**Kick-off: high-pressure LPE crystal growth furnace with glove box**

Infrared-detector laboratories grow mercury cadmium telluride films by liquid-phase epitaxy. Air spoils both charge and film, and mercury boils out of the melt unless gas pressure holds it back. They want one machine that loads, grows and unloads under argon. We plan 12 a year.

**Process**
- Substrates are supplied 60 x 60 x 1 mm. One run must coat at least 90 cm².
- They are immersed in the melt, turned at 2 to 8 rpm and withdrawn over 80 mm at 0.1 to 5 mm/h.
- The melt runs at up to 700 °C under 10 bar of argon, after evacuation below 0.1 mbar. Bake-outs without pressure reach 900 °C.
- Oxygen and water in the box stay below 10 ppm each.

**Handling**
- Goods of 200 x 200 x 500 mm, and daily jars 130 mm across and 250 mm long, pass in and out without opening the box to air.
- Nothing heavy may fall if the power fails, and nothing powered may lift or lower over a gloved hand.
- Mercury-bearing gas leaves only through carbon to the building's mercury exhaust.
- A worn heater is changed without taking down the box.

**Site**
- Floor space is 2.4 x 1.45 m with doors and window shut. The ceiling is at 2.9 m.
- The floor is cleared for 650 kg, without pumps and charge.
- Supply is 220 V single phase on a 40 A breaker, with argon and cooling water.
- The customer's vacuum pumps stand apart and connect by KF25 flanges.

**Our shop**
We build vacuum equipment, with welders and a general machine shop. There will be no dedicated press or casting dies for this machine, and our press brake cannot fold deep, narrow channels.

## Design

**What pressure and mercury ask for**

Growth needs 10 bar, so I rate the vessel for 12 bar working and set the safety valve and design pressure to 13.2 bar. At that pressure the lid sees 1.32 MPa over the 384 mm outer edge of its seal groove, or 153 kN. That force governs the joint between vessel and box. Mercury attacks aluminium and copper, so metal open to the vessel's gas is mainly stainless steel and nickel. Besides the substrates, only graphite and molybdenum touch the melt.

**Where the vessel meets the box**

A separate vessel with a transfer lock would add a second sealed journey for every film. Hanging the vessel under the box, opening through its floor, removes that journey. I could fix the lid and lower the vessel, but its bottom is only 320 mm above the floor and loading needs 750 mm of travel. So the lid rises inside the box. A lift standing on the roof would reach 2466 + 750 = 3216 mm, above the ceiling, so the lift column stands inside too.

The box's floor is 3 mm sheet and must not carry 153 kN. Two collars are welded above and below its floor. The lid bolts to one and the vessel to the other, so the floor is loaded only through its thickness: 153 kN over a 370/350 ring is 13.5 MPa. Twelve M10 bolts take 12.8 kN each, 220 MPa on 58 mm².

The shell is 370/350 pipe, with a hoop stress of 1.32 x 175 / 10 = 23 MPa. A flat bottom needs 350 x √(0.2 x 1.32 / 138) = 15.3 mm, and I make it 17.

**Ninety square centimetres in one crucible**

Two substrates back to back give 72 cm², which is too little. A three-sided graphite prism gives 108 cm², of which the clamp strips leave 3 x 55 x 60 mm, or 99 cm², open to the melt. A four-sided one with the same clamp strips reaches a radius of about 62 mm in a 64 mm bore. The triangle's corners reach 59.1 mm and leave 4.9.

The crucible is 140 mm across and 105 high, and stands wholly within the middle heating zone. Dipped, the holder raises the melt about 30 mm. Melt standing 35 to 38 mm below the rim then covers the substrates without spilling, so the charge must be weighed to that 3 mm window.

**Pulling at a tenth of a millimetre an hour**

A drive outside the vessel would need a sliding, turning shaft seal against 13 bar and mercury. I hang the whole pull head under the lid instead, where only wires pass through. The price is motors, screws and bearings bought for 200 °C, vacuum and pressure.

The 10 x 2 ball screw has a 50:1 gearbox. At 200 steps a turn, one step is 2 / (50 x 200) = 0.0002 mm, so 0.1 mm/h is 500 steps an hour. A clutch set to 0.12 N m slips at about 340 N. If the holder catches on the way up, that puts at most 340 / 66 = 5 MPa on the root of the graphite stem's thread.

The pull travels 235 mm. The lowest 100 are for growth. The rest, with the lid raised, brings the substrates 8 to 68 mm above the collar, in front of the gloves.

A fibre plug rides down on the stem and stops on a seat in the upper muffle while the stem slides on. At the lowest point the rod's cup is still 3.5 mm above it.

**Heat, and changing the heater**

Three zones of 150, 200 and 150 mm take 1.8, 2.4 and 1.8 kW. Each winding lies in the groove of a ceramic muffle, cemented into a fibre ring as a module that is finished on the bench. The muffles are slip-cast in plaster moulds, which suits twelve machines, and one mould serves both end zones.

The furnace has its own trolley, and the stand has no lower front rail. Backed off 20 mm, the vessel's flange passes 10 mm under the top rail. Four sprung jacks then share the load. At 31 N/mm, 1.7 mm of hot growth adds only about 52 N to each, where rigid feet would load the collar.

**A lid that stays up**

The lid and head weigh an estimated 550 N. A 16 x 5 ball screw would run back under 550 x 0.005 / 2π = 0.44 N m, so the motor has a 2 N m spring brake. The motor hangs behind the column on a belt, because above the screw it would strike the roof. A rod on the lid's far side guides it. A light beam behind both glove ports cuts the lift's power while a sleeve is in the box.

**Two ways in**

One large antechamber would mean pumping 63 litres for every jar. A second, with a 150 mm bore, holds 5.5. The large one has a 360 mm bore and a tray 560 x 236 mm.

A side-hinged large door would sweep 400 mm into the working space. Mine draws back 20 mm and swings in its own plane, within 186 mm of the flange. Friction washers are to hold it wherever it is left, and a cylinder clamps it with π/4 x 50² x 0.6 = 1180 N. Fingers fit that 20 mm gap, and the one behind the door that closes as it draws back. So the door must move both ways at a harmless pressure, and clamp fully only once its switch reports it shut. The small doors shut by hand with a cam lever.

**Clean gas in, mercury out**

Box gas passes a carbon trap, a blower and a column of copper catalyst and molecular sieve. The vessel's exhaust and pump line have their own carbon traps. The safety valve's line goes straight to the mercury exhaust without carbon, as a small bed would choke it.

Beyond the antechambers, the 650 mm purifier cabinet would make the machine 2688 mm long. Its console is 886 high, so it fits underneath them.

**Making and buying**

- Box and cabinet sheets are laser-cut, folded where needed, and welded or screwed on: 304 for the box, 5052 aluminium for the cabinet.
- Vessel flange and collars are turned from forged rings. The lid's seal face is turned after brazing and welding, which would distort it.
- The touch panel's arm would be a deep U that the brake cannot fold, so it is two flat plates. Its case is sintered nylon, which needs no mould.
- Motors, ball screws, rails, bearings, valves, blower, gauges, O-rings and controls are bought.

**Order of assembly**

1. Weld the stand and the box with its collars, and bolt them together.
2. Build and pressure-test the vessel. Stack the heater modules in it and draw their leads out through the bosses.
3. Roll the furnace in, jack it up and bolt it to the lower collar.
4. Slide the lift in through the box's open end, then fit arm, holder, lid and guide rod.
5. Bolt on the end walls with the antechambers, and hang the window.
6. Roll in the purifier, join pipes and wiring, leak-test, and hang the panels.

**Check against the brief**

- Film area: met, 99 cm² beside the clamp strips.
- Rotation and withdrawal: met by the drives, up to 10 rpm and 100 mm of growth stroke. Smoothness at 2 rpm and at 0.1 mm/h is to be tested.
- Pressure: missed until the lid is worked out. Shell, bottom and bolts are calculated for 12 bar working. The flanges' bending is still to be calculated. A bolted flat lid needs 384 x √(0.3 x 1.32 / 138) = 20.6 mm even without openings and the bolts' bending, and its plate has 19, or 20 inside the seal. What the brazed jacket adds must be calculated, with its channel and the lid's openings, and the plate thickened if it falls short. The proof test comes after that.
- Vacuum, 700 °C under pressure, 900 °C bake-out, and 10 ppm: to be tested.
- Goods and jars: met by size. On the tray the long goods' corners lie about 160 mm from the axis, in a bore of 180 mm radius and 616 long. The jars' bore is 150 mm and 312 long. Working the long goods past the lid's guide rod in gloves is to be tested.
- Power failure: met for the lid while the belt is whole. The brake is on the motor's side of it, so a broken belt would let the lid down. A second spring brake must hold the screw itself; room for it has to be found under the roof. The pull head has no brake and hangs on its 50:1 gearbox, which is to be tested. The large doors' friction washers must be calculated against the doors' weight.
- Hands: missed for the pull, which the beam does not switch off; it creeps at up to 0.8 mm/s with up to 340 N, plus the head's weight on the way down. While the lid is raised, the beam must cut the pull's power too. For the lid, the beam's response is to be tested.
- Mercury: missed in part. The vessel's exhaust and pump line pass carbon, but the safety valve, the box's relief valve and the foreline that pumps box and antechambers do not. All three need carbon, in beds sized to let the relief valves pass their full flow. Tightness is to be tested.
- Heater change: met, as the lowered furnace rolls out 10 mm under the top rail.
- Floor space: met by the machine, 2143 x 1275 mm including the pedals, but missed with the platform that the operator needs. The machine is 1110 mm deep behind the stand's front, which leaves the platform 1450 - 1110 = 340 mm, too little to stand and work on. The buyer must say whether it may stand outside.
- Ceiling: met, 2511 mm, and about 2555 with the window open.
- Mass: specified at 500 kg. My piece-by-piece estimate is nearer 570, so it is to be weighed. Both are under 650, but the carbon beds, the screw's brake, a thicker lid and the platform come on top and must be weighed too.
- Supply: not shown for current. Every load at once draws about 38 A, 28 for the heater and 10 for the rest, but that counts 4 A at the box's socket, whose breaker passes 13. It needs a 4 A breaker, or the controller must stagger the heating zones to stay under 40 A. Argon and water have their unions.
- Pumps: met, KF25 ends.
- Volume: 12 a year needs no press or casting dies, but the lift column and glazing bars are extruded to sections of their own. Unless our shop accepts extrusion dies, both must be redrawn for milling from bar.

Weak spots that remain: the glove ports are centred 1.87 m up, so the operator needs a platform. It must have guard rails, and roll aside for the furnace and for the stand's doors, behind which the hand vent is worked at every run. Twelve bolts are undone in gloves at every run. Each needs at least 0.2 x 12.8 x 10 = 26 N m, which is to be tried. To save mass, the purifier column's wall is only 1.2 mm. It buckles at about 2.6 x 193000 x (1.2 / 219)^2.5 / (620 / 219) = 0.39 MPa, against 0.1 under vacuum.

**Open points**

The model below has none of these changes yet.

- Holding up its release: the screw's brake, the pull's cut-out, gentler door clamps, the lid's and the flanges' strength, the doors' friction, the limit on current, the extruded sections, carbon on three lines, and the buyer's answer on where the platform may stand.
- Due by first use: the platform.

design.py (build123d, millimetres) builds the pieces and their assembly, and ends with product, the parts list, where each made piece names the folder of its shop programs. Its other words: bodies: what moves as one, the first standing still; joins: how the copies of a body hold; joints: a tree, each at 0 in the pose drawn; stops: copies that meet at the end of a range; loops: pins that close a linkage; couples: gears, screws, belts and cables; followers: pushed along until they touch; order: each copy with the way it comes from, and how far; show: about six seconds of the product at work; along: threaded on before the wire is fixed; beside: lies by the product; yearly: how many are made in a year; spec: the ratings, loads, sizes and flows of such a product; drives: what moves each axis; tools: tool points with their payload; unit: two parts of one bought reducer or screw; harnesses: wires and cables with their ends, holds and runs, cut to length; fills: oil, gas, sand, potting or vacuum in a vessel, not drawn. Part 1 of 11:

FILE: design.py
"""High-pressure liquid-phase epitaxy furnace under a glove box, with antechambers and gas purifier."""

import math

from build123d import *


RIGHT, LEFT, BACK, FORE, UP, DOWN = (1, 0, 0), (-1, 0, 0), (0, 1, 0), (0, -1, 0), (0, 0, 1), (0, 0, -1)
SIDES = (-1, 1)
CUT = Mode.SUBTRACT


def polar(r, degrees):
    return r * math.cos(math.radians(degrees)), r * math.sin(math.radians(degrees))


def circle_of(d, count, start=0):
    return [polar(d / 2, start + 360 * k / count) for k in range(count)]


def corners(u, v):
    return [(-u, -v), (u, -v), (-u, v), (u, v)]


def row(first, pitch, count):
    return [first + pitch * k for k in range(count)]


CLEAR = {3: 3.4, 4: 4.5, 5: 5.5, 6: 6.6, 8: 9, 10: 11, 12: 13}
COARSE = {3: 0.5, 4: 0.7, 5: 0.8, 6: 1, 8: 1.25, 10: 1.5, 12: 1.75}
SLIP, EASE = 0.04, 0.5  # off a spigot that slides into its seat; chamfer that leads a fit in
TAPPING_PILOT, TAPPING_CLEAR = 3.3, 4.5
BRAKE_R = 4  # inside bends of 3 mm sheet
GLAND_HOLE, UNION_HOLE = 20.5, 14.5  # for bulkhead threads M20 and M14
CLINCH_HOLE = 6.4  # for self-clinching nuts M5
SWITCH_M = 8  # proximity switches M8 x 1
DOWEL_D, DOWEL_L, DOWEL_SEAT, DOWEL_EYE = 6, 36, 5.98, 6.1  # ISO 2338; reamed holes that hold it, and that turn on it

# Stand
STAND_W, STAND_D, STAND_H = 1100, 800, 1560
TUBE, TUBE_WALL, TUBE_R = 50, 1.5, 3
POST_X, POST_Y = (STAND_W - TUBE) / 2, (STAND_D - TUBE) / 2
BAY_W, BAY_D, BAY_TOP = STAND_W - 2 * TUBE, STAND_D - 2 * TUBE, STAND_H - TUBE
POST_Z, LOW_RAIL_Z, FOOT_PLATE_T, CASTOR_Y = 72, 104, 10, 215
PANEL_T, INFILL_T, PANEL_DEPTH = 1.5, 1.2, 20  # sheet of the doors, and of the fixed panels
PANEL_Z, PANEL_H = (LOW_RAIL_Z + TUBE + BAY_TOP) / 2, BAY_TOP - LOW_RAIL_Z - TUBE - 4
PANEL_SCREWS, PANEL_SCREW_IN = (-560, 0, 560), 12
LUG_T, WASHER_T, WAVE_GAP, PIVOT_IN = 5, 1.6, 0.5, 10  # concealed door pivots
PIVOT_L, PIVOT_THREAD = WASHER_T + PANEL_T + WAVE_GAP, LUG_T - 0.5
DOOR_GAP, DOOR_LUG_Z = 3, 144
DOOR_W, DOOR_Z = BAY_W / 2 - DOOR_GAP - 1, (DOOR_LUG_Z + BAY_TOP) / 2
DOOR_H = BAY_TOP - DOOR_LUG_Z - 2 * (LUG_T + WASHER_T)
DOOR_PIVOT_X, DOOR_PIVOT_Y = BAY_W / 2 - DOOR_GAP - PIVOT_IN, PIVOT_IN - STAND_D / 2
LATCH_X, LATCH_L, STRIP_T, DOOR_STOP_X = 73, 115, 3, 260
TONGUE_N, TONGUE_REACH = PANEL_DEPTH + STRIP_T + 0.5, 85
LATCH_TONGUE_W, LATCH_TONGUE_T, LATCH_SQUARE = 22, 5, 8.2
STRIP_W, STRIP_END = 28, 30
TAB, TAB_T = 40, 10
BOX_BOLTS = corners(BAY_W / 2 - TAB / 2, 300)
DOOR_OPEN, STAY_ARM, STAY_T, STAY_LUG_T, STAY_POST_D = 105, 170, 3, 10, 20  # door stays
STAY_PIN = (150, 28)  # from the door's pivot: along the door, and behind it
STAY_SHUT, STAY_OPEN = (Vector(STAY_PIN) - Vector(polar(STAY_ARM, -a)) for a in (0, DOOR_OPEN))
STAY_W, STAY_EYE, STAY_LUG_L = 16, 6.3, 50
DOOR_SWITCH_X, DOOR_SWITCH_Z, SWITCH_TAB_Y, SWITCH_TAB_T = 390, 220, -368, 8
WATER_UNIONS, WATER_PLATE_Z, WATER_PLATE_T = [(-455, 315), (-405, 315)], 140, 4
SWITCH_TAB_W, DOOR_SWITCH_M, WATER_PLATE_EDGE = 32, 12, 20
LACING_D, LACING_L, LACING_H, LACING_Y = 6, 420, 22, 362  # bars that the cables are tied to
LACING_LINE, LACING_R = [(-LACING_L / 2, 0, 0), (-LACING_L / 2, 0, LACING_H), (LACING_L / 2, 0, LACING_H), (LACING_L / 2, 0, 0)], 1.5 * LACING_D
LACING_T, LACING_WINDOWS, LACING_WINDOW = 3, ((-155, 88), (0, 198), (155, 88)), (13, 4)  # the stainless ones are cut from sheet: middle and length of each window
POST_LACING_Z, RAIL_LACING_X, SIDE_LACING = (550, 1110), 230, (120, 140)
REAR_VENTS = [(x, z) for x in row(-80, 80, 3) for z in row(1020, 19, 24)]  # behind the vessel, which gives off 1 kW
ENTRY_Y, ENTRY_Z, CABLE_D = -130, row(175, 40, 4), 11  # cables to the cabinet: drives, gas, thermocouples, heater
GROMMET_HOLE, GROMMET_BORE, GROMMET_BARB, GLAND_NUT_H = 20, 17, 0.4, 6

# Glove box; on its leaning front, u runs across, v up the slope and n outward
BOX_L, BOX_D, BOX_H, LEAN = 1200, 800, 906, 5.5
FLOOR_T, WRAP_T, FRONT_T, LEFT_T, RIGHT_T = 3, 2, 3, 2, 3
FLOOR_Z, ROOF_Z = STAND_H + FLOOR_T, STAND_H + BOX_H
RIM_W, RIM_T, END_GASKET_T, END_GASKET_FREE, RIM_SCREW_OUT = 30, 5, 2, 2.5, 17
RIM_HOLE = 5.8  # ISO 273 coarse, for 57 screws over 1.3 m
BORDER_W, BORDER_DEEP = 0.16, 0.3
WALL_X = BOX_L / 2 + RIM_T + END_GASKET_T
REAR_PORT_X, REAR_PORT_Z = row(-280, 140, 5), 1684
ROOF_PORTS = [(-485, 115), (485, 115)]
LEFT_PORT_Y, LEFT_PORT_Z = 312, 1678
OUTLET_Y, OUTLET_Z = -190, 2393
INLET_X, INLET_Z = -500, 1800
PROBE_PORTS, BOX_SENSOR_AT, WALL_LACING = [(320, 2380), (430, 2380)], (210, 2380), (515, 2080)
BOX_RELIEF_AT = (-150, 2380)
SHELF_STUDS = [(x, 1985) for x in row(0, 235, 3)] + [(350, z) for z in row(1735, 250, 3)]
BULKHEADS = [(-378, 330), (-378, 295)]  # lid water
WALL_UNIONS = [(370, 1700), (370, 1660), (370, 1620), (-150, 1700), (370, 1585)]  # inner door shut and open, box gas, refills of the small antechamber and of the column
FLOOR_SOCKET, FLOOR_SOCKET_M, FLOOR_SOCKET_H = (-420, 322), 25, 24
LOOM_D, LOOM_X, LOOM_Y, LOOM_Z = 15, -325, 140, 1650  # cables and hoses that rise with the lid
LOOM_WALL, LOOM_ON_LID = [(-425, 1900), (-420, 2080), (LOOM_X, 2080)], (-100, 68)
CLIP_T, CLIP_REACH, BLIND_NUT_D, BLIND_NUT_H, MOUNT_H = 1.5, 8, 14, 14, 4
FLOOR_PINS = [(-417, -60), (417, -60)]
DUCT_X, DUCT_W, DUCT_H, DUCT_L, BACK_DUCT_L = 565, 50, 24, 450, 870

# KF flanges to ISO 2861: rim, recess, tube, bore, length of the weld stub
KF = {16: (30, 17.2, 20, 16, 58), 25: (40, 26.2, 28, 24, 20), 40: (55, 41.2, 44.5, 40, 32)}
KF_GAP, KF_CORD, CLAMP_WALL, WING_SCREW_L = 3.9, 5, 7.5, 20
STUB_D, STUB_BORE, STUB_L = KF[40][2:]

# Window
WINDOW_V, OPENING_W, OPENING_H, OPENING_R = 461, 974, 732, 50
SASH_W, SASH_V0, SASH_V1, SASH_T, SASH_SEAL_T = 1112, 3, 908, 6, 3
SASH_N = SASH_SEAL_T + SASH_T
SASH_SEAL, PANE_GASKET = (8, 26, 4.5), (0, 11, 3)  # inner and outer edge from the opening, free thickness; both are squeezed by a third
PANE_W, PANE_H, PANE_T, PANE_GASKET_T, PANE_PAD_T = 1026, 798, 8, 2, 1
PANE_N = SASH_N + PANE_GASKET_T
GLAZING_W, GLAZING_H, BAR_W, BAR_T, BAR_LIP = 1068, 840, 20, 16, 10
BAR_LIP_T, PANE_PAD_W, BAR_NOTCH = 3, 9, BAR_LIP + 0.5  # the bars butt at the corners, and their lips stay apart
GLAZING_U, GLAZING_V = row(-444, 111, 9), row(-333, 111, 7)
LOCK_SCREWS = [(u, 28) for u in row(-540, 216, 6)] + [(s * 545, v) for v in (190, 492) for s in SIDES]
GLOVE_U, GLOVE_V, GLOVE_BORE, GLOVE_SPIGOT, GLOVE_RIM, GLOVE_GASKET_T = 242, 307, 200, 216, 238, 1.5
GLOVE_GROOVES, GLOVE_SCREWS, GLOVE_RING_T, GLOVE_SQUEEZE = (16, 28), circle_of(208, 12), 10, 0.5
GLOVE_PORT_H, GLOVE_RIM_T, GLOVE_GROOVE_W, GLOVE_GROOVE_DEPTH = 36, 8, 6, 3
BARRIER_N, BARRIER_OUT, REFLECTOR_D, REFLECTOR_T, REFLECTOR_HUB_T = -50, 16, 80, 8, 4  # a light beam behind both glove ports
BARRIER_TIES = [(320, 1900, 0), (95, 2050, 90), (-170, 2020, 110)]
HANDLE_U, HANDLE_V, HANDLE_SPAN = 300, 13, 120
HINGE_V, HINGE_N = 914.5, 10
LONG_HINGE, SHORT_HINGE = (423, 86), (313, 66)  # place, length
HINGE_SCREWS = [(s * u + k * (length / 2 - 12), HINGE_V - 20) for u, length in (LONG_HINGE, SHORT_HINGE) for s in SIDES for k in SIDES]
HOOD_L, HOOD_T, HOOD_N = 1161, 1.5, 100
HOOD_LINE = [(908, 17), (883, HOOD_N), (794, HOOD_N), (773, 75)]
HOOD_BRACKET_U, HOOD_BRACKET_T, HOOD_SCREW_V, LAMP_V, LAMP_H = 200, 3, 806, 830, 17.5
HOOD_BRACKET_W, HOOD_WEB_DROP, HOOD_FOOT_PITCH, HOOD_CAP_N = 30, 21, 16, 4
STRUT_U, STRUT_N, STRUT_TOP_V, STRUT_FOOT_V, STRUT_OPEN = 577, 17, 697, 313, 585
STRUT_EYE, STRUT_STUD_M, STANDOFF_STUD = 10, 8, 8

# Vessel and heater
VESSEL_OD, VESSEL_ID, VESSEL_L, VESSEL_Z = 370, 350, 1200, 320
BOTTOM_T, BOTTOM_RIM_D, BOTTOM_RIM_T = 17, 410, 10
WORKING_BAR, DESIGN_BAR = 12, 13.2  # the safety valve is set to the design pressure
FLANGE_D, FLANGE_T, COLLAR_H = 430, 20, 40
FLANGE_BOLTS, BOTTOM_BOLTS = circle_of(405, 12), [polar(196, a + k) for a in (0, 180) for k in (-45, 0, 45)]
RING_ID, RING_CORD, GROOVE_W, GROOVE_DEPTH = 370, 5.3, 7, 4.1
RING_SUNK = GROOVE_DEPTH - RING_CORD / 2
VESSEL_TOP, LID_Z = VESSEL_Z + VESSEL_L, FLOOR_Z + COLLAR_H
GAS_INLET_Z, GAS_INLET_D, GAS_INLET_L, GAS_INLET_BORE, NIPPLE_M, NIPPLE_L = 420, 20, 57, 4, 14, 12
NIPPLE_PITCH, NIPPLE_CONE, NIPPLE_DEPTH = 1.5, 8.1, 7  # 24 degree cone end 6 S to ISO 8434-1
BAFFLE_W, BAFFLE_H, BAFFLE_T = 52, 60, 1
FIBRE_D, HOT_BORE, PAD_T, PAD_BOSS = 342, 180, 28, 20
HEATER_Z = VESSEL_Z + BOTTOM_T + PAD_T
ZONES, PLUG_T = (150, 200, 150), 50
ZONE_Z = [HEATER_Z + sum(ZONES[:k]) for k in range(3)]
WIRE, WIRE_R, WIRE_LAP, TURNS = 1.3, 93.7, 2, {150: 41, 200: 31}  # 26.5 and 20 ohms, at a pitch of 3 and 5.6
MUFFLE_OD, MUFFLE_RIM_D, MUFFLE_RIM_L, WIRE_GROOVE_W, WIRE_GROOVE_DEPTH = 188, 194, 8, 1.6, 1
TERMINAL_D, TERMINAL_L, TERMINAL_SOCKET, ELECTRODE_D, ELECTRODE_IN, LEAD_NOTCH_W, LEAD_NOTCH_DEPTH, MORTAR = 5, 34, 10, 8, 45, 24, 22, 0.1
TAIL_D, TAIL_BEND_R, TAIL_LOOP_R, TAIL_LOOP, TAIL_POCKET_R, TAIL_POCKET_W = 3, 6, (137, 151), 36, 129, 44
MELT_COUPLE_D, MELT_GLAND_M, MELT_COUPLE_OUT, MELT_WELL_D, MELT_WELL_DEPTH, MELT_HOLE = 3, 10, 34, 4, 5, 12
BOSS_D, BOSS_L, BOSS_THREAD = 32, 30, 16
BOSS_R = VESSEL_ID / 2 + BOSS_L
LEAD_ANGLES, COUPLE_ANGLE, LEAD_IN = (68, 82, 68), 108, 13.5
RING_SEAT, STUD_TIP, COUPLE_OUT = 34, 48, 55
GAS_PORT_Z, GAS_PORT_ANGLES = 1280, (75, 116, 245, 275)  # exhaust valve, safety valve; behind the doors, hand vent and gauge
PEDESTAL_D, PEDESTAL_H, PEDESTAL_SEAT = 150, 210, 5
PEDESTAL_GUIDE = 50  # length of the close hole that leads the melt's couple into its well
PAD_PEG_D, PAD_PEG_H, CENTRING_W, CENTRING_T, CENTRING_ANGLES = 100, 10, 8, 3, row(45, 90, 4)  # they keep heater and crucible on the rod's axis
CRUCIBLE_D, CRUCIBLE_H, CRUCIBLE_WALL, CRUCIBLE_FLOOR = 140, 105, 6, 8
BAYONET_D, BAYONET_LIP, BAYONET_W, BAYONET_DETENT, BAYONET_CUTTER = 134, 4, 5, 2.5, 20  # two J slots in the crucible's mouth, for its lifter
BAYONET_ANGLES, BAYONET_MOUTH, BAYONET_POCKET, BAYONET_R = (90, 270), (-8, 8), (37, 45), (BAYONET_D - BAYONET_CUTTER) / 2
BAYONET_FLOOR = BAYONET_LIP + BAYONET_DETENT + BAYONET_W
TOOL_T, LIFTER_T, LIFTER_AT = 3, 4, (-485, -305)  # the crucible's lifter, which lies behind the window's sill
LIFTER_TIP_R, LIFTER_PILOT_R, LIFTER_LUG_R, LIFTER_GUIDE_R = 53, 63.6, 66.5, 84
LIFTER_LUG_Z, LIFTER_LUG_H, LIFTER_ARCH, LIFTER_H, LIFTER_EYE_Z = 16, 4, 26, 50, 62
LINKS, LINK_L, LINK_W, LINK_GRIP_D, LINK_EYE, LINK_PLAY = 3, 310, 20, 40, 7.5, (PIVOT_L - TOOL_T) / 2
TROLLEY_W, TROLLEY_T, TROLLEY_Z, TROLLEY_PAN_T, LEG_AT, LEG_W, LEG_T = 450, 10, 100, 3, 223, 40, 4
TROLLEY_CASTORS = corners(177, 190)
JACK_DROP, JACK_FOOT_Z, JACK_FOOT, JACK_FOOT_T, JACK_HOLE = 20, 218, (68, 55), 15, 50  # a sprung jack stands on each castor
JACK_TUBE, JACK_SLEEVE_Z, JACK_KEEPER_Z, JACK_SCREW_L, CASTOR_STEM_L = (42, 34), TROLLEY_Z + JACK_DROP, 156, 70, 20
RAM_D, RAM_L, RAM_BORE, RAM_FLOOR, RAM_NECK_D, RAM_NECK = 33.6, 75, 26, 22, 30, (32, 62)
JACK_SPRING_D, JACK_WIRE, JACK_COILS, JACK_SPRING_FREE, JACK_SPRING_L = 25, 4, 9, 75, 58
JACK_PAD_D, JACK_PAD_T, JACK_PAD_Z, JACK_SQUARE = 32, 7, TROLLEY_Z + RAM_FLOOR + JACK_SPRING_L, 8
TROLLEY_WINDOW, PAN_WINDOW = (340, -60), (240, 360, 20)  # diameter and front edge; width, depth and corners

# Guard over the heater's terminals
GUARD_W, GUARD_Y, GUARD_T, GUARD_END_T, GUARD_EAR = 240, 305, 1, 3, 24
GUARD_FLOOR_Z, GUARD_ROOF_Z, GUARD_SCREW_Y, GUARD_SCREW_DROP = 348, 888, 252, 16
GUARD_GLANDS, GUARD_ROD_Y, EARTH_STUDS = [(75, 270), (-40, 270)], 294, [(15, 280), (-88, 280)]
GUARD_ROD_L = GUARD_ROOF_Z - GUARD_FLOOR_Z + GUARD_END_T
GUARD_EDGE_Y, GUARD_NOTCH_Y, FLAT_INSET = 145, 172, 8  # the flat of a tab keeps clear of the bends beside it
GUARD_VENT = 70, 4
GUARD_VENTS = [(z, s * 50) for first in (GUARD_FLOOR_Z + 30, GUARD_ROOF_Z - 78) for z in row(first, 12, 5) for s in SIDES]

# Pump line and mercury trap
PUMP_ANGLE, PUMP_R, PUMP_PORT_Z, PUMP_VALVE_Z, PUMP_VALVE_REACH, PUMP_END_Z = 60, 330, 1180, 1030, 55, 120
PUMP_AT, PUMP_D, PUMP_BEND_R, PUMP_TAB_T, PUMP_TAB_SCREW = polar(PUMP_R, PUMP_ANGLE), KF[25][2], 56, 3, (-5, -80)
PUMP_NOZZLE_WALL, PUMP_LINE_WALL = 2, 1
MERCURY_AT, MERCURY_D, MERCURY_WALL, MERCURY_H, MERCURY_FOOT_T, MERCURY_LID_T = (-35, 250), 76, 1.5, 200, 3, 6
MERCURY_FILLER, *MERCURY_PORTS = circle_of(42, 4, 270)  # from the exhaust valve, to the vent, from the hand vent
MERCURY_SCREWS, MERCURY_TOP = [(-52, 0), (52, 0)], GUARD_ROOF_Z + MERCURY_FOOT_T + MERCURY_H + MERCURY_LID_T
MERCURY_FOOT, DIP_TUBE, DIP_GAP, PUMP_TAB_ENDS = (124, 86, 20), (14, 11), 3, (12, 22)
THROTTLE = 0.8  # seat of exhaust valve and hand vent: their hoses carry no pressure, and at 0.8 L/s the gas stays a second in the carbon
PUMP_TRAP_Z, PUMP_TRAP_L, PUMP_TRAP_REACH, PUMP_GAUGE_AT = 785, 140, 95, (46, 0, -55)

# Relief line
RELIEF_ANGLE, RELIEF_R, RELIEF_JOG_Z = GAS_PORT_ANGLES[1], 315, (1180, 1100)
RELIEF_AT, RELIEF_WALL = polar(RELIEF_R, RELIEF_ANGLE), 1
LINE_TAB_SCREWS = [(x + PUMP_TAB_SCREW[0], y + PUMP_TAB_SCREW[1]) for x, y in (PUMP_AT, RELIEF_AT)]
RELIEF_SEAT, VALVE_OUTLET_N, RELIEF_REACH, HAND_VENT_REACH, HAND_VENT_H = 6, 30, 45, 30, 44

# Gas panel in the trolley
GAS_PANEL_W, GAS_PANEL_T, GAS_PANEL_Z, GAS_PANEL_Y = 250, 3, 143, (-234, 200, 302)  # front, either end of the legs, rear
GAS_Y, COUPLE_WAY_D, RESTRICTOR_BORE = -30, 24, 1.2  # the gas parts stand forward of the axis, along which the melt's couple is drawn down through the panel
GAS_PANEL_SCREWS, GAS_PANEL_FOOT = corners(138, 140), 22
GAS_PANEL_WINDOWS = [(150, 110, 15, 25, -120), (140, 120, 15, 0, 220)]  # width, depth, corners, place
GAS_TUBE, GAS_BEND_R, GAS_AXIS, SOCKET_L, TEE_REACH, INLINE_REACH, METER_REACH = 6, 15, 12.7, 15, 27, 40, 62
GAS_WALL, GAS_SOCKET, GAS_X, METER_Y, FEED_X = 1, GAS_TUBE + 0.1, 100, -185, 275
GAS_LINK_L = GAS_X - TEE_REACH - INLINE_REACH + 2 * SOCKET_L
GAS_FILTER_Y = 2 * GAS_X + INLINE_REACH - TEE_REACH
GAS_UNIONS = [(s * GAS_X, GAS_Y + GAS_FILTER_Y + GAS_X) for s in SIDES]  # argon in, exhaust out
GAS_VALVES, VALVE_FEET, METER_FEET = [Pos(-GAS_X, GAS_Y - GAS_X) * Rot(0, 0, -90), Pos(0, GAS_Y) * Rot(0, 0, 180)], [(-12, -9), (12, 9)], [(-34.5, -9), (34.5, 9)]
GAS_FEET = [tuple((p * Pos(foot)).position)[:2] for p in GAS_VALVES for foot in VALVE_FEET] + [(x, GAS_Y + METER_Y + y) for x, y in METER_FEET]
HUB_AT, HUB_H, HUB_TRUNK, HUB_SCREWS = (10, 110), 30, (85, 0, 18), [(-68, 0), (42, 0)]
HUB_PORTS = [(x, y) for y in (-13, 13) for x in row(-54, 27, 4)]

# Lid
LID_T, JACKET_D, JACKET_H = 19, 340, 10
LID_SPIGOT_D, LID_SPIGOT_H = 344, 1  # what is left of the plate's underside once the seal face is turned
WATER_ANGLES, CHANNEL_R, CHANNEL_W, CHANNEL_H = (90, 45), 148, 32, 7.5
HOSE_BOSS_D, HOSE_BOSS_H, FITTING_H = 18, 12, 15
TONGUE_X, TONGUE_W, UPRIGHT_X, UPRIGHT_W, UPRIGHT_T = -296, 70, 246, 50, 10
TONGUE_SCREWS = [(x, y) for x in (-274, -249) for y in (-20, 20)]
SENSOR_AT, CF_AT, WATER_AT = (-109, 0), (0, -105), [polar(140, a) for a in WATER_ANGLES]
CF_H, CF_T, CF_TUBE, CF_WELL, CF_GAP, CF_BOLTS = 45, 12.7, 38, 46, 0.7, circle_of(58.7, 6)
GUIDE_X, GUIDE_D, GUIDE_ROD_D, GUIDE_L, GUIDE_STUD, GUIDE_BLOCK_H = 266, 20, 19.9, 820, 32, 76
GUIDE_SCREWS = [(y, z) for y in (-20, 20) for z in (32, 66)]
GUIDE_FOOT_W, GUIDE_FOOT_OUT, GUIDE_STUD_M, GUIDE_BLOCK_NOSE = 44, 16, 12, [(19, 14), (8, UPRIGHT_W / 2)]
GUIDE_STAY_Z, GUIDE_STAY_W, GUIDE_STAY_T, GUIDE_STAY_X, GUIDE_TOMMY_Z = 835, 50, 3, (14, 50, 80), 790
GUIDE_EYE, GUIDE_EYE_T, GUIDE_EYE_SCREW, GUIDE_EYE_FLOAT = (50, 24, 6, 14), 8, (28, 0), 2.5
GUIDE_SOCKET_D, GUIDE_SOCKET_L = 6.2, 18  # for the dowel that steadies the rod's top
HANGER_W, HANGER_T, HANGER_L, HANGER_Y = 100, 10, 520, 110
LID_ROD_AT, LID_ROD_L, HANGER_LACING = (30, -105), 130, (40, 1360)

# Pull stage and rotating head
STAGE_W, STAGE_Z, STAGE_L, STAGE_BASE_L, STAGE_BLOCK_T, STAGE_SCREW_IN = 90, 1082, 305, 358, 18, 11
STAGE_Y, STAGE_COVER_Y, PULL_SCREW_Y, HEAD_Y = 100, 57, 80, 48
STAGE_TOP = STAGE_Z + STAGE_L
STAGE_BLOCK_Z = (STAGE_Z + STAGE_SCREW_IN, STAGE_TOP - STAGE_SCREW_IN)
STAGE_BLOCK_X, STAGE_COVER_X = 12, 35
STAGE_NOTCH_X, STAGE_NOTCH_W, STAGE_NOTCH_DEPTH, STAGE_NOTCH_R = 16, 14.5, 9, 3.5  # rails and carriages reach into the blocks
STAGE_TOP_SCREWS = [(s * 39, z) for s in SIDES for z in (1403, 1432)]
STAGE_LOW_SCREWS = [(s * 12, 1150) for s in SIDES]
BRACKET_SCREWS = [(s * 26, z) for s in SIDES for z in (1408, 1424)]
PULL_RAIL_X, PULL_RAIL_L, PULL_RAIL_Z = 31, 285, STAGE_Z + STAGE_L / 2
STAGE_WINDOW_Z, STAGE_WINDOW_L, STAGE_WINDOW_W, HANGER_WINDOW_W, HEAD_POCKET = 1245, 160, 40, 60, (66, 70, 11)  # they lighten what the lift carries
FLOAT, KEEPER_OUT = 0.3, 3  # end room of the screws' free bearings; screws whose heads keep a bearing in
PULL_Z, PULL_CHEEK_TOP, PULL_RANGE, PULL_LEAD = 1226, 35, (-85, 150), 2  # the lowest 100 are for growth; at the top, with the lid up, the substrates stand in the box, 8 to 68 over the collar
BRIDGE_Z, BRIDGE_L, PULL_NUT_UP, PULL_KEEL_Y, PULL_BOSS_Y = 1202, 30, 8, STAGE_Y - 4, 66  # the saddle's short bridge, with its boss for the nut
PULL_MAGNET, REED_REACH, REED_L = (0, PULL_KEEL_Y, -3), 7, 33  # it opens a switch from 6 away, 1 past the end of the range
PULL_SWITCH_Z = [BRIDGE_Z + PULL_MAGNET[2] + travel + s * REED_REACH for s, travel in zip(SIDES, PULL_RANGE)]
PULL_MOTOR_Z, PULL_MOTOR_SCREWS = 1469, corners(14, 14)
PULL_BRACKET_W, PULL_BRACKET_D, PULL_BRACKET_T, PULL_RIB_H, PULL_RIB_D, PULL_RIB_KNEE = 62, 58, 10, 69, 15, 38
GEARBOX_PILOT, STAGE_COVER_T, SADDLE_GAP, PULL_KEEL_W, PULL_NUT_ROOM, PULL_SADDLE_GRIP = 22, 2, 1.5, 32, 36, 9
PULL_COUPLING_UP, TURN_COUPLING_UP = 12, 10  # over the upper bearings
PULL_COUPLING_D, PULL_COUPLING_L, CLUTCH_NM = 38, 52, 0.12
PULL_FORCE = round(2 * math.pi * CLUTCH_NM * 0.9 / PULL_LEAD * 1000, -1)
HEAD_D, HEAD_H, HEAD_W, HEAD_SCREWS = 80, 100, 120, corners(53, 20)
HEAD_CHAMFER, HEAD_ROOT_R, SHIELD_BORE, SHIELD_T = 10, 8.5, 35, 3
HEAD_Z = PULL_Z - HEAD_H / 2
HEAD_TOP = HEAD_Z + HEAD_H
LANTERN_H, LANTERN_SCREWS, MOTOR_PLATE_SCREWS, TURN_MOTOR_SCREWS, SHIELD_SCREWS = 48, circle_of(72, 4), circle_of(54, 4), circle_of(32, 4, 45), circle_of(62, 3, 90)
LANTERN_D, LANTERN_BORE, LANTERN_TOP_D, LANTERN_FLANGE_T, LANTERN_WINDOW, LANTERN_WINDOW_Z = 50, 38, 62, 5, (10, 22, 3), 31
MOTOR_PLATE_D, MOTOR_PLATE_T = 65, 5
SPINDLE_D, JOURNAL_D, SPINDLE_WAIST, SPINDLE_COLLAR_D, SPINDLE_COLLAR_T = 20, 20.01, 19.7, 25, 3
SPINDLE_THREAD_L, SPINDLE_TAIL_D, SPINDLE_TAIL_L, SLEEVE_PLAY = 7, 8, 25, 0.2
COLLET_NUT_D, PULL_ROD_D, PULL_ROD_GRIP, CUP_D, STEM_SCREW_ANGLES = 30, 10, 33, 30, row(-55, 120, 3)
STEM_M, STEM_THREAD_L, STEM_FLAT_R, STEM_FLAT_W = 12, 20, 9, 5.4
COLLET_Z, CUP_Z, CUP_H, CUP_SEAT, STEM_D = 1074, 976, 20, 15, 20
HOLDER_Z, HOLDER_H, HOLDER_FACE, HOLDER_TURN, SUBSTRATE = 691, 100, 30, -12, 60
STRIP_U, STRIP_SCREW_V, CLAMP_STRIP, CLAMP_STRIP_T, SUBSTRATE_T, POCKET_PLAY = 35, 20, (15, 65), 2, 1, 0.4
POCKET_DEPTH = SUBSTRATE_T + 0.15  # the strips keep the brittle substrate in without pressing on it
PLUG_Z = HEATER_Z + sum(ZONES)
LEDGE_D, LEDGE_H = 36, 5  # a ledge of the stem lifts the plug out with the lid
PLUG_D, PLUG_FLOAT, PLUG_LEAD_IN = HOT_BORE - 3, 2.5, 4  # it floats on the stem, and its chamfer finds the throat
PLUG_SEAT_D, PLUG_SEAT_H, PLUG_SEAT_DOWN = 172, 4, 26  # as the stem dips, the plug stops on this seat with half its height in the throat
PLUG_SLIDE = CUP_Z - PLUG_Z - PLUG_T

# Miniature rails: width, height, hole pitch; carriage height, width, length, holes along and across
RAILS = {12: (12, 8, 25, 13, 27, 45.4, 20, 20), 15: (15, 10, 40, 16, 32, 42.1, 20, 25)}
RAIL_COUNTERBORE = 4.5
# Ball nuts: body diameter, length, flange diameter, thickness, flats, screw, screw places
BALL_NUTS = {10: (18, 28, 35, 5, 22, 4, corners(*polar(13.5, 30))), 16: (28, 42, 48, 10, 40, 5, circle_of(38, 4, 45))}

# Lid lift
LIFT_X, LIFT_STROKE, LIFT_LEAD = -378, 750, 5
LIFT_BASE_L, LIFT_BASE_W, LIFT_BASE_T, LIFT_BOLTS = 170, 150, 10, corners(72, 64)
COLUMN_Z, COLUMN_L, COLUMN_W, COLUMN_WALL = FLOOR_Z + LIFT_BASE_T, 860, 118, 8  # its top lies behind the hood
COLUMN_BACK, COLUMN_WEB, COLUMN_FRONT = -47, -35, 21  # from the screw's axis
COLUMN_TOP, LIFT_HEAD_T = COLUMN_Z + COLUMN_L, 10
COLUMN_SCREWS = [(-41, -45), (-41, 45), (12, -55), (12, 55)]
COLUMN_GROOVES, COLUMN_GROOVE_DEPTH = [(-30, 6), (-18, 6), (5, 2)], 2.5  # place and width
COLUMN_CHAMBER, COLUMN_CHAMBER_Y = (7, 20, 2), 16.5  # two, in the web
LIFT_SHOULDER_D, LIFT_HEAD_FRONT, LIFT_HEAD_LIP, LIFT_EAR_W, COLUMN_TAP_DEPTH = 23, 40, 3, 62, 19
GREASE_Z, GREASE_COVER_H, GREASE_COVER_T, GREASE_SCREW_X = 2293, 26, 3, (-41, 13)  # a bright cover on the column's near side
GREASE_HOLE_D, GREASE_HOLE_X = 5, (-24, -3)  # under it, for the gun's needle to reach rails and screw
LIFT_RAIL_Y, LIFT_RAIL_L, LIFT_RAIL_Z = 32.5, 850, 1999
SADDLE_Z, SADDLE_L, SADDLE_BLOCKS, CHEEK_X = 1592, 73, (4.5, 57.5), 26
SADDLE_W, CHEEK_T, SADDLE_BORE, SADDLE_GRIP, SADDLE_TAIL = 100, 14, 20, 9, 11
ARM_Z, ARM_T, ARM_H, ARM_W = 1588, 10, 75, 148
ARM_L, ARM_RIB_T, ARM_RIB_L, ARM_RIB_LAND, SHIM = 125, 8, 72, 3, (48, 62, 3)
ARM_SCREWS = [(s * 43, z) for s in SIDES for z in (1623, 1649.5)]
GUSSET_SCREW_Z, COVER_SCREWS = (30, 110), [(32, -20), (32, 20)]
GUSSET_OUTLINE, GUSSET_T = [(0, 0), (-38, 0), (-38, 25), (-12, 130), (0, 130)], 10
LIFT_COVER_W, LIFT_COVER_T, LIFT_COVER_LEG = 68, 2, 18
NEMA23, NEMA23_PILOT, NEMA23_FLANGE_T, LIFT_SHAFT_L = corners(23.57, 23.57), 38.1, 5, 24
BELT_PITCH, BELT_L, BELT_W, BELT_T, BELT_TAKE_UP = 5, 320, 9, 1.7, 2  # HTD 5M; the motor hangs behind the column, in slots
PULLEY_TEETH, PULLEY_D, PULLEY_RIM_D, PULLEY_H, PULLEY_RIM_T, PULLEY_GROOVE_D, SHAFT_FLAT = 20, 30.7, 35, 13, 1, 3, 3.5
PULLEY_Z, LIFT_MOTOR_Y = COLUMN_TOP + LIFT_SHAFT_L - PULLEY_H, (BELT_L - PULLEY_TEETH * BELT_PITCH) / 2
BUFFERS, BUFFER_D, BUFFER_H, BUFFER_STUD = [(0, s * 38) for s in SIDES], 16, 16, 10  # they catch the saddle just past its upper switch
LIFT_STAY_Z, LIFT_STAY_REACH, LIFT_STAY_EDGE, LIFT_STAY_LEG = 2405, 160, 8, 25
LIFT_SWITCH_X, LIFT_SWITCH_Z = -3, (SADDLE_Z + 2, SADDLE_Z + SADDLE_L + LIFT_STROKE - 2)  # the lower in the column's far side, the upper in its web
COLUMN_CLIP_D, COLUMN_CLIP_X, COLUMN_CLIP_Z = 11, -41, row(1800, 200, 3)
LOOM_SCREWS, LOOM_BRACKET_T = [(LOOM_X + x, 1606) for x in (0, 20)], 3

# Large antechamber and its two doors
LOCK_Y, LOCK_Z, LOCK_BORE, LOCK_WALL, LOCK_FLANGE_T, LOCK_FLANGE_D = 95, 1823, 360, 2, 12, 490
LOCK_IN_X, LOCK_OUT_X = WALL_X - LOCK_FLANGE_T, 1211
SWING_R, SWING_ANGLE, SWING_OPEN = 229, 41, 70
SWING = SWING_ANGLE + SWING_OPEN
PIVOT_Y, PIVOT_Z = LOCK_Y + polar(SWING_R, SWING_ANGLE)[0], LOCK_Z + polar(SWING_R, SWING_ANGLE)[1]
OPEN_Y, OPEN_Z = PIVOT_Y - polar(SWING_R, SWING_OPEN)[0], PIVOT_Z + polar(SWING_R, SWING_OPEN)[1]
DISC_D, DISC_T, DISC_BOSS, CLAMP_STROKE = 400, 10, 12, 20
BEAM_N, BEAM_H, BEAM_W, FRICTION_T, CYLINDER_STOOL_H, STOOL_SCREW = 44, 40, 36, 2, 32, 38
POST_D, POST_SPIGOT_D, POST_SPIGOT_L, POST_JOURNAL, FLANGE_EAR_W = 40, 12, 10, 19.95, 48
CATCH_D, CATCH_HEAD_D, CATCH_HEAD_T, BEAM_TAIL, BEAM_NOSE = 18, 38, 11, 95, 28
SWING_BUSH_D, DISC_BOSS_D = 23, 50
CYLINDER_STOOL_L, CYLINDER_STOOL_W, CYLINDER_STOOL_T, CYLINDER_STOOL_SPAN = 92, 66, 10, 60
CYLINDER_N, CYLINDER_L, CYLINDER_SCREWS = BEAM_N + BEAM_H + CYLINDER_STOOL_H, 70, corners(23.25, 23.25)
SWING_CAP_N, SWING_CAP_D, SWING_CAP_T, DISC_SPRING_H = BEAM_N + BEAM_H + FRICTION_T, 36, 4, 2
DISC_SPRINGS, SPRING_PIN_D = 4, 16  # in series
POST_TOP = SWING_CAP_N + SWING_CAP_T + DISC_SPRINGS * DISC_SPRING_H
BEAM_POCKETS, BEAM_POCKET, BEAM_POCKET_DEPTH = (105, 355), (140, 30, 9), 30  # in the beam's back
POST_FLATS, POST_FLATS_L, CAP_PLAY, HOSE_TAB_T, HOSE_TAB_REACH = 17, 4, 0.3, 3, 29
MAST_Y, MAST_W, MAST_D, MAST_TOP, TIE, TIE_Z = 195, 25, 50, 2435, 25, 2203
TIE_HOLES = row(50, 102, 5)  # from the door post
STOP_TUBE, STOP_PAD_T, CYLINDER_SINK = 40, 4, 9
STOP_Z = OPEN_Z + DISC_D / 2 + STOP_PAD_T
STOP_X = LOCK_OUT_X + 25, LOCK_IN_X - 22
GAUGE_X, VACUUM_X, VACUUM_Y, VACUUM_Z, FORELINE_Z = 988, 978, 600, 1582, 400
KF25_REACH, BYPASS, CLIP_Z, CLIP_X = 50, 46, 560, 32
BED_DROP, TRAY_X, TRAY_TRAVEL = 125, 903, 280  # either way: into the box, and out through the outer door
TRAY_PIN_X, TRAY_PIN_Y, TRAY_PLAY, TRAY_FUNNEL = (140, 260), 15, 0.6, (16, 4)
TRAY_PINS = [(s * x, s * TRAY_PIN_Y) for s in SIDES for x in TRAY_PIN_X]
BED_T, RUNNER_T, TRAY_L, TRAY_W, TRAY_H, TRAY_T, TRAY_PIN_D, TRAY_PIN_L, TRAY_PIN_HEAD = 1.5, 1, 560, 236, 18, 1, 12, 10, 26
RUNNER_L, RUNNER_W = 540, 20
BED_WINDOWS, BED_WINDOW = corners(140, 56), (245, 38)  # the room under the tray is pumped through them
DOOR_SENSOR, REFILL_X, REFILL_ANGLE, LOCK_LACING_X, LOCK_LACING_ANGLE = polar(197.5, -45), 800, -60, 910, -30
FORELINE_BOSS_R, FORELINE_BOSS_Z = 8, 1320

# Small antechamber
MINI_Y, MINI_Z, MINI_BORE, MINI_WALL, MINI_IN_X, MINI_OUT_X = -270, 1720, 150, 1.5, 534, 846
MINI_FLANGE_D, MINI_FLANGE_T, MINI_DOOR_T, MINI_BAR_T, MINI_LUG_R = 180, 12, 12, 14, 104
MINI_PIN_N = MINI_DOOR_T + MINI_BAR_T / 2
MINI_BAR_W, MINI_BAR_BACK, MINI_BAR_KNEE, MINI_DOOR_SCREWS = 20, 34, (-55, -42), [(s * 18, 0) for s in SIDES]
MINI_LUG_W, MINI_LUG_H, MINI_LUG_L, MINI_LUG_LIP, MINI_LUG_CHAMFER = DOWEL_L, 24, 39, 40, 3
MINI_LUG_IN = MINI_LUG_R - MINI_LUG_H / 2
LEVER_PIVOT, LEVER_BOSS_R, LEVER_NECK, LEVER_BACK, LEVER_WEB, LEVER_OPEN = Vector(MINI_LUG_R, 13), 9, 50, 48, 5, 165  # the neck's slope and the travel are in degrees
LEVER_CHEEK_R, LEVER_GRIP_T, LEVER_TIP_R, LEVER_FLARE = 42, 10, -36, (12, 5)
CAM_PIN, CAM_PIN_D, CAM_PIN_SEAT, CAM_NOSE_W, CAM_NOSE_R, CAM_RELIEF, LUG_PLAY = Vector(78, 35), 8, 7.98, 10, 7.5, (26, 21), 0.3
CAM_FLANKS, CAM_FLANK_L = (232.5, 290), 26.5  # the ways in which the flanks of the lever's notch run from their apex
LEVER_LEAN = math.radians(LEVER_NECK + LEVER_OPEN - 180)  # of the open lever's neck, past upright
LATCH_SLOT_L = MINI_LUG_H / 2 + (LEVER_BOSS_R + MINI_LUG_H / 2 * math.sin(LEVER_LEAN)) / math.cos(LEVER_LEAN)
MINI_PORT_X, MINI_VALVE_Z, MINI_LINE_Z = 720, 1595, 1551
VALVE_BODY_H, VALVE_SOCKET, REFILL_PORT = 28, 10, (52, 14, 4)  # the refill hose leaves at the back

# Purifier cabinet, about its own middle
CAB_X, CAB_Y, CAB_W, CAB_D, CAB_T = 985, 125, 650, 890, 1.5
CAB_Z, CAB_BASE_T, CAB_SILL, CAB_RAIL_Z, CAB_TOP = 75, 3, 113, 660, 850
CAB_FLOOR = CAB_Z + CAB_BASE_T
CONSOLE = [(-CAB_D / 2, 690), (-500, 762), (-330, 886)]
CAB_JAMBS = (10, 28)
CAB_DOOR_W, CAB_DOOR_X = CAB_W - sum(CAB_JAMBS) - 2 * DOOR_GAP, (CAB_JAMBS[0] - CAB_JAMBS[1]) / 2
CAB_DOOR_H, CAB_DOOR_Z = CAB_RAIL_Z - CAB_SILL - LUG_T - 2 * WASHER_T, (CAB_RAIL_Z + CAB_SILL - LUG_T) / 2
CAB_PIVOT = (CAB_X + CAB_DOOR_X - CAB_DOOR_W / 2 + PIVOT_IN, CAB_Y - CAB_D / 2 + PIVOT_IN)
CAB_LATCH_X, CAB_LATCH_L, CONTROL_X, CONTROL_V = 263, 88, 166, 112
STAY_POST_TOP = CAB_SILL - LUG_T + STAY_LUG_T
SWITCH_SCREW_DEPTH = 14
CAB_TOP_SCREWS = [(s * 315, y) for s in SIDES for y in (-290, 0, 190)]
CAB_BACK_SCREWS = [(s * 309, z) for s in SIDES for z in (150, 480, 810)]
HATCH_Y, HATCH_Z, HATCH_W, HATCH_H = 185, 386, 440, 536
HATCH_SCREWS = corners(HATCH_W / 2 - 10, HATCH_H / 2 - 10)
CAB_GLANDS = [(ENTRY_Y - CAB_Y, z) for z in ENTRY_Z]
CAB_ELBOWS = [(-290, 816), (-375, 195)]
PEDAL_GLAND = (-250, 130)
PARTITION_Y, PARTITION_Z, PARTITION_H, PARTITION_T = -105, 460, 680, 1.5
VENT_AT, VENT_THREAD_L = (100, 412), 16
CAB_CASTORS = corners(272, 390)
LOUVRES, LOUVRE = [(y, z) for y in (-330, -155) for z in row(210, 19, 21)], (65, 6)
GRILLE, GRILLE_SLOT = [(y, 772) for y in row(-285, 8, 42)], (55, 5)
CAB_SEAM_Y, CAB_SEAM_Z = -228, CONSOLE[0][1]  # where the three panels of the left side meet
CAB_SEAM_FLANGE, CAB_RELIEF = 10, 2 * CAB_T + 0.5  # their flanges are stitch-welded back to back
TOP_OPENINGS = [(180, 228, 6, -227, 314), (150, 200, 6, 227, 328)]  # width, depth, corners, place; the circulation pipes pass the first
HAND_HOLE_AT, HAND_HOLE, FINGER_HOLE, SIDE_GRIP = (13, 316), (104, 26), (50, 22, 3, -150), (60, 18, 3, -185, 708)
CAB_BACK_FLANGE, CAB_TOP_FLANGE, HATCH_LAP, RAIL_LIP, RAIL_TAB, RAIL_NOTCH = 28, 17, 20, 20, 25, 50
BUTTON_HOLE, SWITCH_SHAFT_HOLE, VENT_M, VENT_COLLAR_D, VENT_COLLAR_T = 22.5, 12, 20, 28, 3

# Valves behind the partition, and what holds their hoses and cables
ISLAND_AT, ISLAND_PITCH, ISLAND_H, ISLAND_FEED, ISLAND_PLUG = (870, 725), 18, 66, (77, 0, 12), (-55, 0, 40)
ISLAND_STATIONS = row(-30, ISLAND_PITCH, 5)  # both circulation valves, outer door, inner door, vacuum valve; only the doors have a second outlet

ISLAND_PORTS = [(x, y) for x, outlets in zip(ISLAND_STATIONS, (1, 1, 2, 2, 1)) for y in (12, -12)[:outlets]]
GAS_BLOCK_AT, GAS_BLOCK_L, GAS_BLOCK_W, CAVITY_H, CROSS_Z, GALLERY_Y, GALLERY_Z = (1155, 700), 180, 40, 12, 12, 7, 20
STATIONS = row(-70, 28, 6)  # box refill, box pump-down, antechamber refill; column pump-down, column refill, regeneration gas
CROSS_PORTS = {name: (STATIONS[k], side) for name, k, side in [
    ("pilot", 0, -1), ("pump", 1, -1), ("refill", 2, -1), ("column refill", 4, -1), ("regeneration", 5, 1), ("argon", 0, 1), ("box vacuum", 1, 1), ("column vacuum", 3, 1)]}
BLOCK_VALVE_H, CAVITY_THREAD, VALVE_SCREWS, PARTITION_GROMMET = 52, 7, [(-30, 0), (30, 0)], (1000, 700)
GAS_INLETS, GAS_INLET_UP, REGENERATION_Z = (1160, 1200), 22, 125
PARTITION_TIES, FLOOR_TIE, TIE_BRIDGE = [(x, z) for x in (986, 1092, 1240) for z in (540, 260)], (1092, 80), 12

# Gas circulation
PIPE_D, PIPE_WALL, ELBOW_R = 50, 1.2, 60
DOWN_X, DOWN_Y = WALL_X + 2 * STUB_L + KF_GAP + ELBOW_R, 365
TRAP_D, TRAP_Z, TRAP_TOP, TRAP_RIM, TRAP_LID_T, PURGE_X = 159, 1780, 2142, 183, 8, 58
PURGE_H, PURGE_REACH, PURGE_PORT, PURGE_TIES = 193, 30, (38, 0, -66), [(400, 2440), (70, 2440)]  # its hose joins the outlet of the box's relief valve
TRAP_LUG_Z, TRAP_LUG_T, TRAP_BOLT_V = 2020, 3, 40
TRAP_SCREEN_UP, TRAP_BOTTOM_T, PURIFIER_SCREEN_UP, PURIFIER_FOOT_D, PURIFIER_EAR_W, PIPE_FORK_W, PIPE_STAY_EDGE = 20, 3, 35, 225, 26, 76, 15
TRAP_BOLT_U = (DOWN_X - TRAP_D / 2 - WALL_X - RIGHT_T) / 2
PIPE_STAY_X, PIPE_STAY_T, BOX_HUB_AT, JACKET_Z, JACKET_L, JACKET_T = 420, 3, (470, 1690), 185, 425, 25
JOINT_Z, BELLOWS_L, VALVE_REACH = 977, 250, 65
VALVE_Z = JOINT_Z - BELLOWS_L - 2 * KF_GAP
RISER_X, RISER_Y, RETURN_Y = 706, 515, 610
BENT_PIPE = 44.45, 1.2, 80  # tube 1 3/4 inch, its wall and its bends' radius
COLUMN_D, COLUMN_SKIN, COLUMN_H, COLUMN_PLATE_T, NOZZLE_L = 219, 1.2, 620, 4, 100  # purifier column
NOZZLE_R = COLUMN_D / 2 - 4 + NOZZLE_L
FINS, FIN_T, FIN_R, FIN_L, WELL_D, WELL_BORE = 8, 2.2, 100, 450, 18, 12.8  # star profile round the column's heater
COLUMN_FILLER, COLUMN_VENT_H = polar(75, 100), 66
TO_RISER, TO_BLOWER, BLOWER_REACH, BLOWER_H, BLOWER_OUT_Z = 160, 237, 130, 300, 140
BED_Z = BLOWER_OUT_Z + PURIFIER_SCREEN_UP + 1.5
PURIFIER_AT = Vector(RISER_X, RISER_Y) - Vector(*polar(NOZZLE_R + KF_GAP + VALVE_REACH, TO_RISER))
BLOWER_AT = PURIFIER_AT + Vector(*polar(NOZZLE_R + KF_GAP + BLOWER_REACH, TO_BLOWER))
SUCTION = BLOWER_AT - Vector(DOWN_X, DOWN_Y)
PURIFIER_BOLTS, BLOWER_BOLTS = corners(100, 100), corners(78, 78)
FLOOR_BOLTS = [(c.X + x, c.Y + y) for c, bolts in ((PURIFIER_AT, PURIFIER_BOLTS), (BLOWER_AT, BLOWER_BOLTS)) for x, y in bolts]

# Touch panel and pedal
CASE_X, CASE_Y, CASE_Z, CASE_W, CASE_H, CASE_D = 757, -412, 1384, 264, 214, 50
PANEL_ARM_Z, PANEL_ARM_H, PANEL_ARM_T, PANEL_ARM_SCREWS = 1370, 90, 4, (110, 140)
CASE_LUG, NUT_PLATE_L, NUT_PLATE_W, NUT_PLATE_T, PRINT_PLAY = 22, 45, 16, 5, 0.5
CASE_R, CASE_FACE_T, CASE_BACK_T, PANEL_CUTOUT, PANEL_BACK = 30, 4, 3, (192, 138), 39
SCREEN = 174, 104
PANEL_BOSSES = corners(37.5, 37.5)  # VESA 75
PEDAL_AT = (1412, -490)

# Electrics behind the cabinet's door
PLATE_W, PLATE_H, PLATE_V, PLATE_T, PLATE_Z, PLATE_OFF = 580, 520, 30, 3, 378, 18
PLATE_SCREWS = [(u, PLATE_V + v) for u, v in corners(280, 240)]
DIN_L, DIN_U, DIN_HOLE, DIN_V, TRUNK_V, TRUNK_U, RISER_V = 450, 15, 210, (180, 0, -180), (270, 90, -90), (-226, 256), 60
TRUNK_W, TRUNK_H, TRUNK_PITCH, TRUNK_MOUTH = 25, 100, 20, 46
DIN_SCREWS = [(DIN_U + s * DIN_HOLE, v) for v in DIN_V for s in SIDES]
TRUNK_SCREWS = [(DIN_U + s * DIN_HOLE, v) for v in TRUNK_V for s in SIDES] + [(u, RISER_V + s * DIN_HOLE) for u in TRUNK_U for s in SIDES]
ENTRY_DEPTH, COMB_H, EARTH_BOLT = 8, 10, (-220, -200)
# Width, height, depth, height of the nose, depth of the shoulders
RAIL_UNITS = {
    "Breaker": (35.6, 85, 68, 45, 44), "Contactor": (45, 85, 97, 51, 68), "Safety relay": (22.5, 100, 115, 80, 70), "Power supply": (39, 124, 117, 110, 40),
    "Controller": (110, 100, 70, 50, 58), "Digital module": (70, 100, 70, 50, 58), **dict.fromkeys(("Thermocouple module", "Analogue module"), (45, 100, 70, 50, 58)),
    "Temperature limiter": (12.5, 100, 115, 80, 95), "Stepper driver": (35, 100, 90, 80, 75), "Speed controller": (22.5, 100, 90, 80, 75),
    **dict.fromkeys(("Drive interface", "Gas interface", "Box interface"), (70, 70, 40, 16, 32)),
    "Zone relay": (22.5, 100, 110, 60, 50), "End clamp": (9.5, 48, 30, 33, 24), "Fuse terminal": (6.2, 58, 66, 36, 32),
    **dict.fromkeys(("Mains terminal", "Mains earth terminal"), (10.2, 48, 42, 33, 32)), **dict.fromkeys(("Terminal", "Earth terminal"), (6.2, 48, 42, 33, 32))}
# From the left; the terminals serve the heater, then blower, column heater and socket, then the pedal
RAIL_ROWS = [
    6 * ["Breaker"] + 3 * ["Contactor"] + ["Power supply", "Earth terminal"] + 3 * ["Fuse terminal"],
    ["Controller", "Digital module", "Thermocouple module", "Analogue module"] + 3 * ["Temperature limiter"] + 2 * ["Stepper driver"] + ["Speed controller", "Safety relay"],
    2 * ["Mains terminal"] + ["Mains earth terminal", "Drive interface", "Gas interface", "Box interface"]
    + 6 * ["Terminal"] + ["Earth terminal"] + 3 * ["Terminal", "Terminal", "Earth terminal"] + 3 * ["Terminal"] + 3 * ["Zone relay"]]


# ---- Features; each works on the part that is being built


def at(origin, z=UP, x=None):
    return Location(Plane(origin=origin, z_dir=z, x_dir=x or (BACK if abs(Vector(z).X) > 0.999 else RIGHT if abs(Vector(z).X) < 1e-9 else UP)))


def block(x0, x1, y0, y1, z0, z1, mode=Mode.ADD):
    with Locations(((x0 + x1) / 2, (y0 + y1) / 2, (z0 + z1) / 2)):
        Box(abs(x1 - x0), abs(y1 - y0), abs(z1 - z0), mode=mode)


def pegs(d, starts, way, length, mode=Mode.ADD):
    with Locations(*[at(p, way) for p in starts]):
        Cylinder(d / 2, length, align=(Align.CENTER, Align.CENTER, Align.MIN), mode=mode)


def drill(d, starts, way, depth):
    pegs(d, starts, way, depth, CUT)


def disc(d, z0, z1, mode=Mode.ADD):
    pegs(d, [(0, 0, z0)], UP, z1 - z0, mode)


def countersink(m, starts, way, depth):
    """Clearance holes for ISO 10642 screws."""
    drill(CLEAR[m], starts, way, depth)
    with Locations(*[at(p, way) for p in starts]):
        Cone(1.12 * m, m / 2, 0.62 * m, align=(Align.CENTER, Align.CENTER, Align.MIN), mode=CUT)


def seat(d, mouth, way, depth):
    """A bore for a fit, with its lead-in."""
    drill(d, [mouth], way, depth)
    with Locations(at(mouth, way)):
        Cone(d / 2 + EASE, d / 2, EASE, align=(Align.CENTER, Align.CENTER, Align.MIN), mode=CUT)


def level(points, z):
    return [(x, y, z) for x, y in points]


def outline(points, plane=Plane.XY):
    """A closed sketch through (u, v), or (u, v, radius) for a round corner."""
    with BuildSketch(plane) as sketch:
        Polygon(*[p[:2] for p in points], align=None)
        for u, v, r in [p for p in points if len(p) == 3 and p[2]]:
            fillet(sketch.vertices().sort_by_distance((u, v, 0))[0], r)
    return sketch.sketch
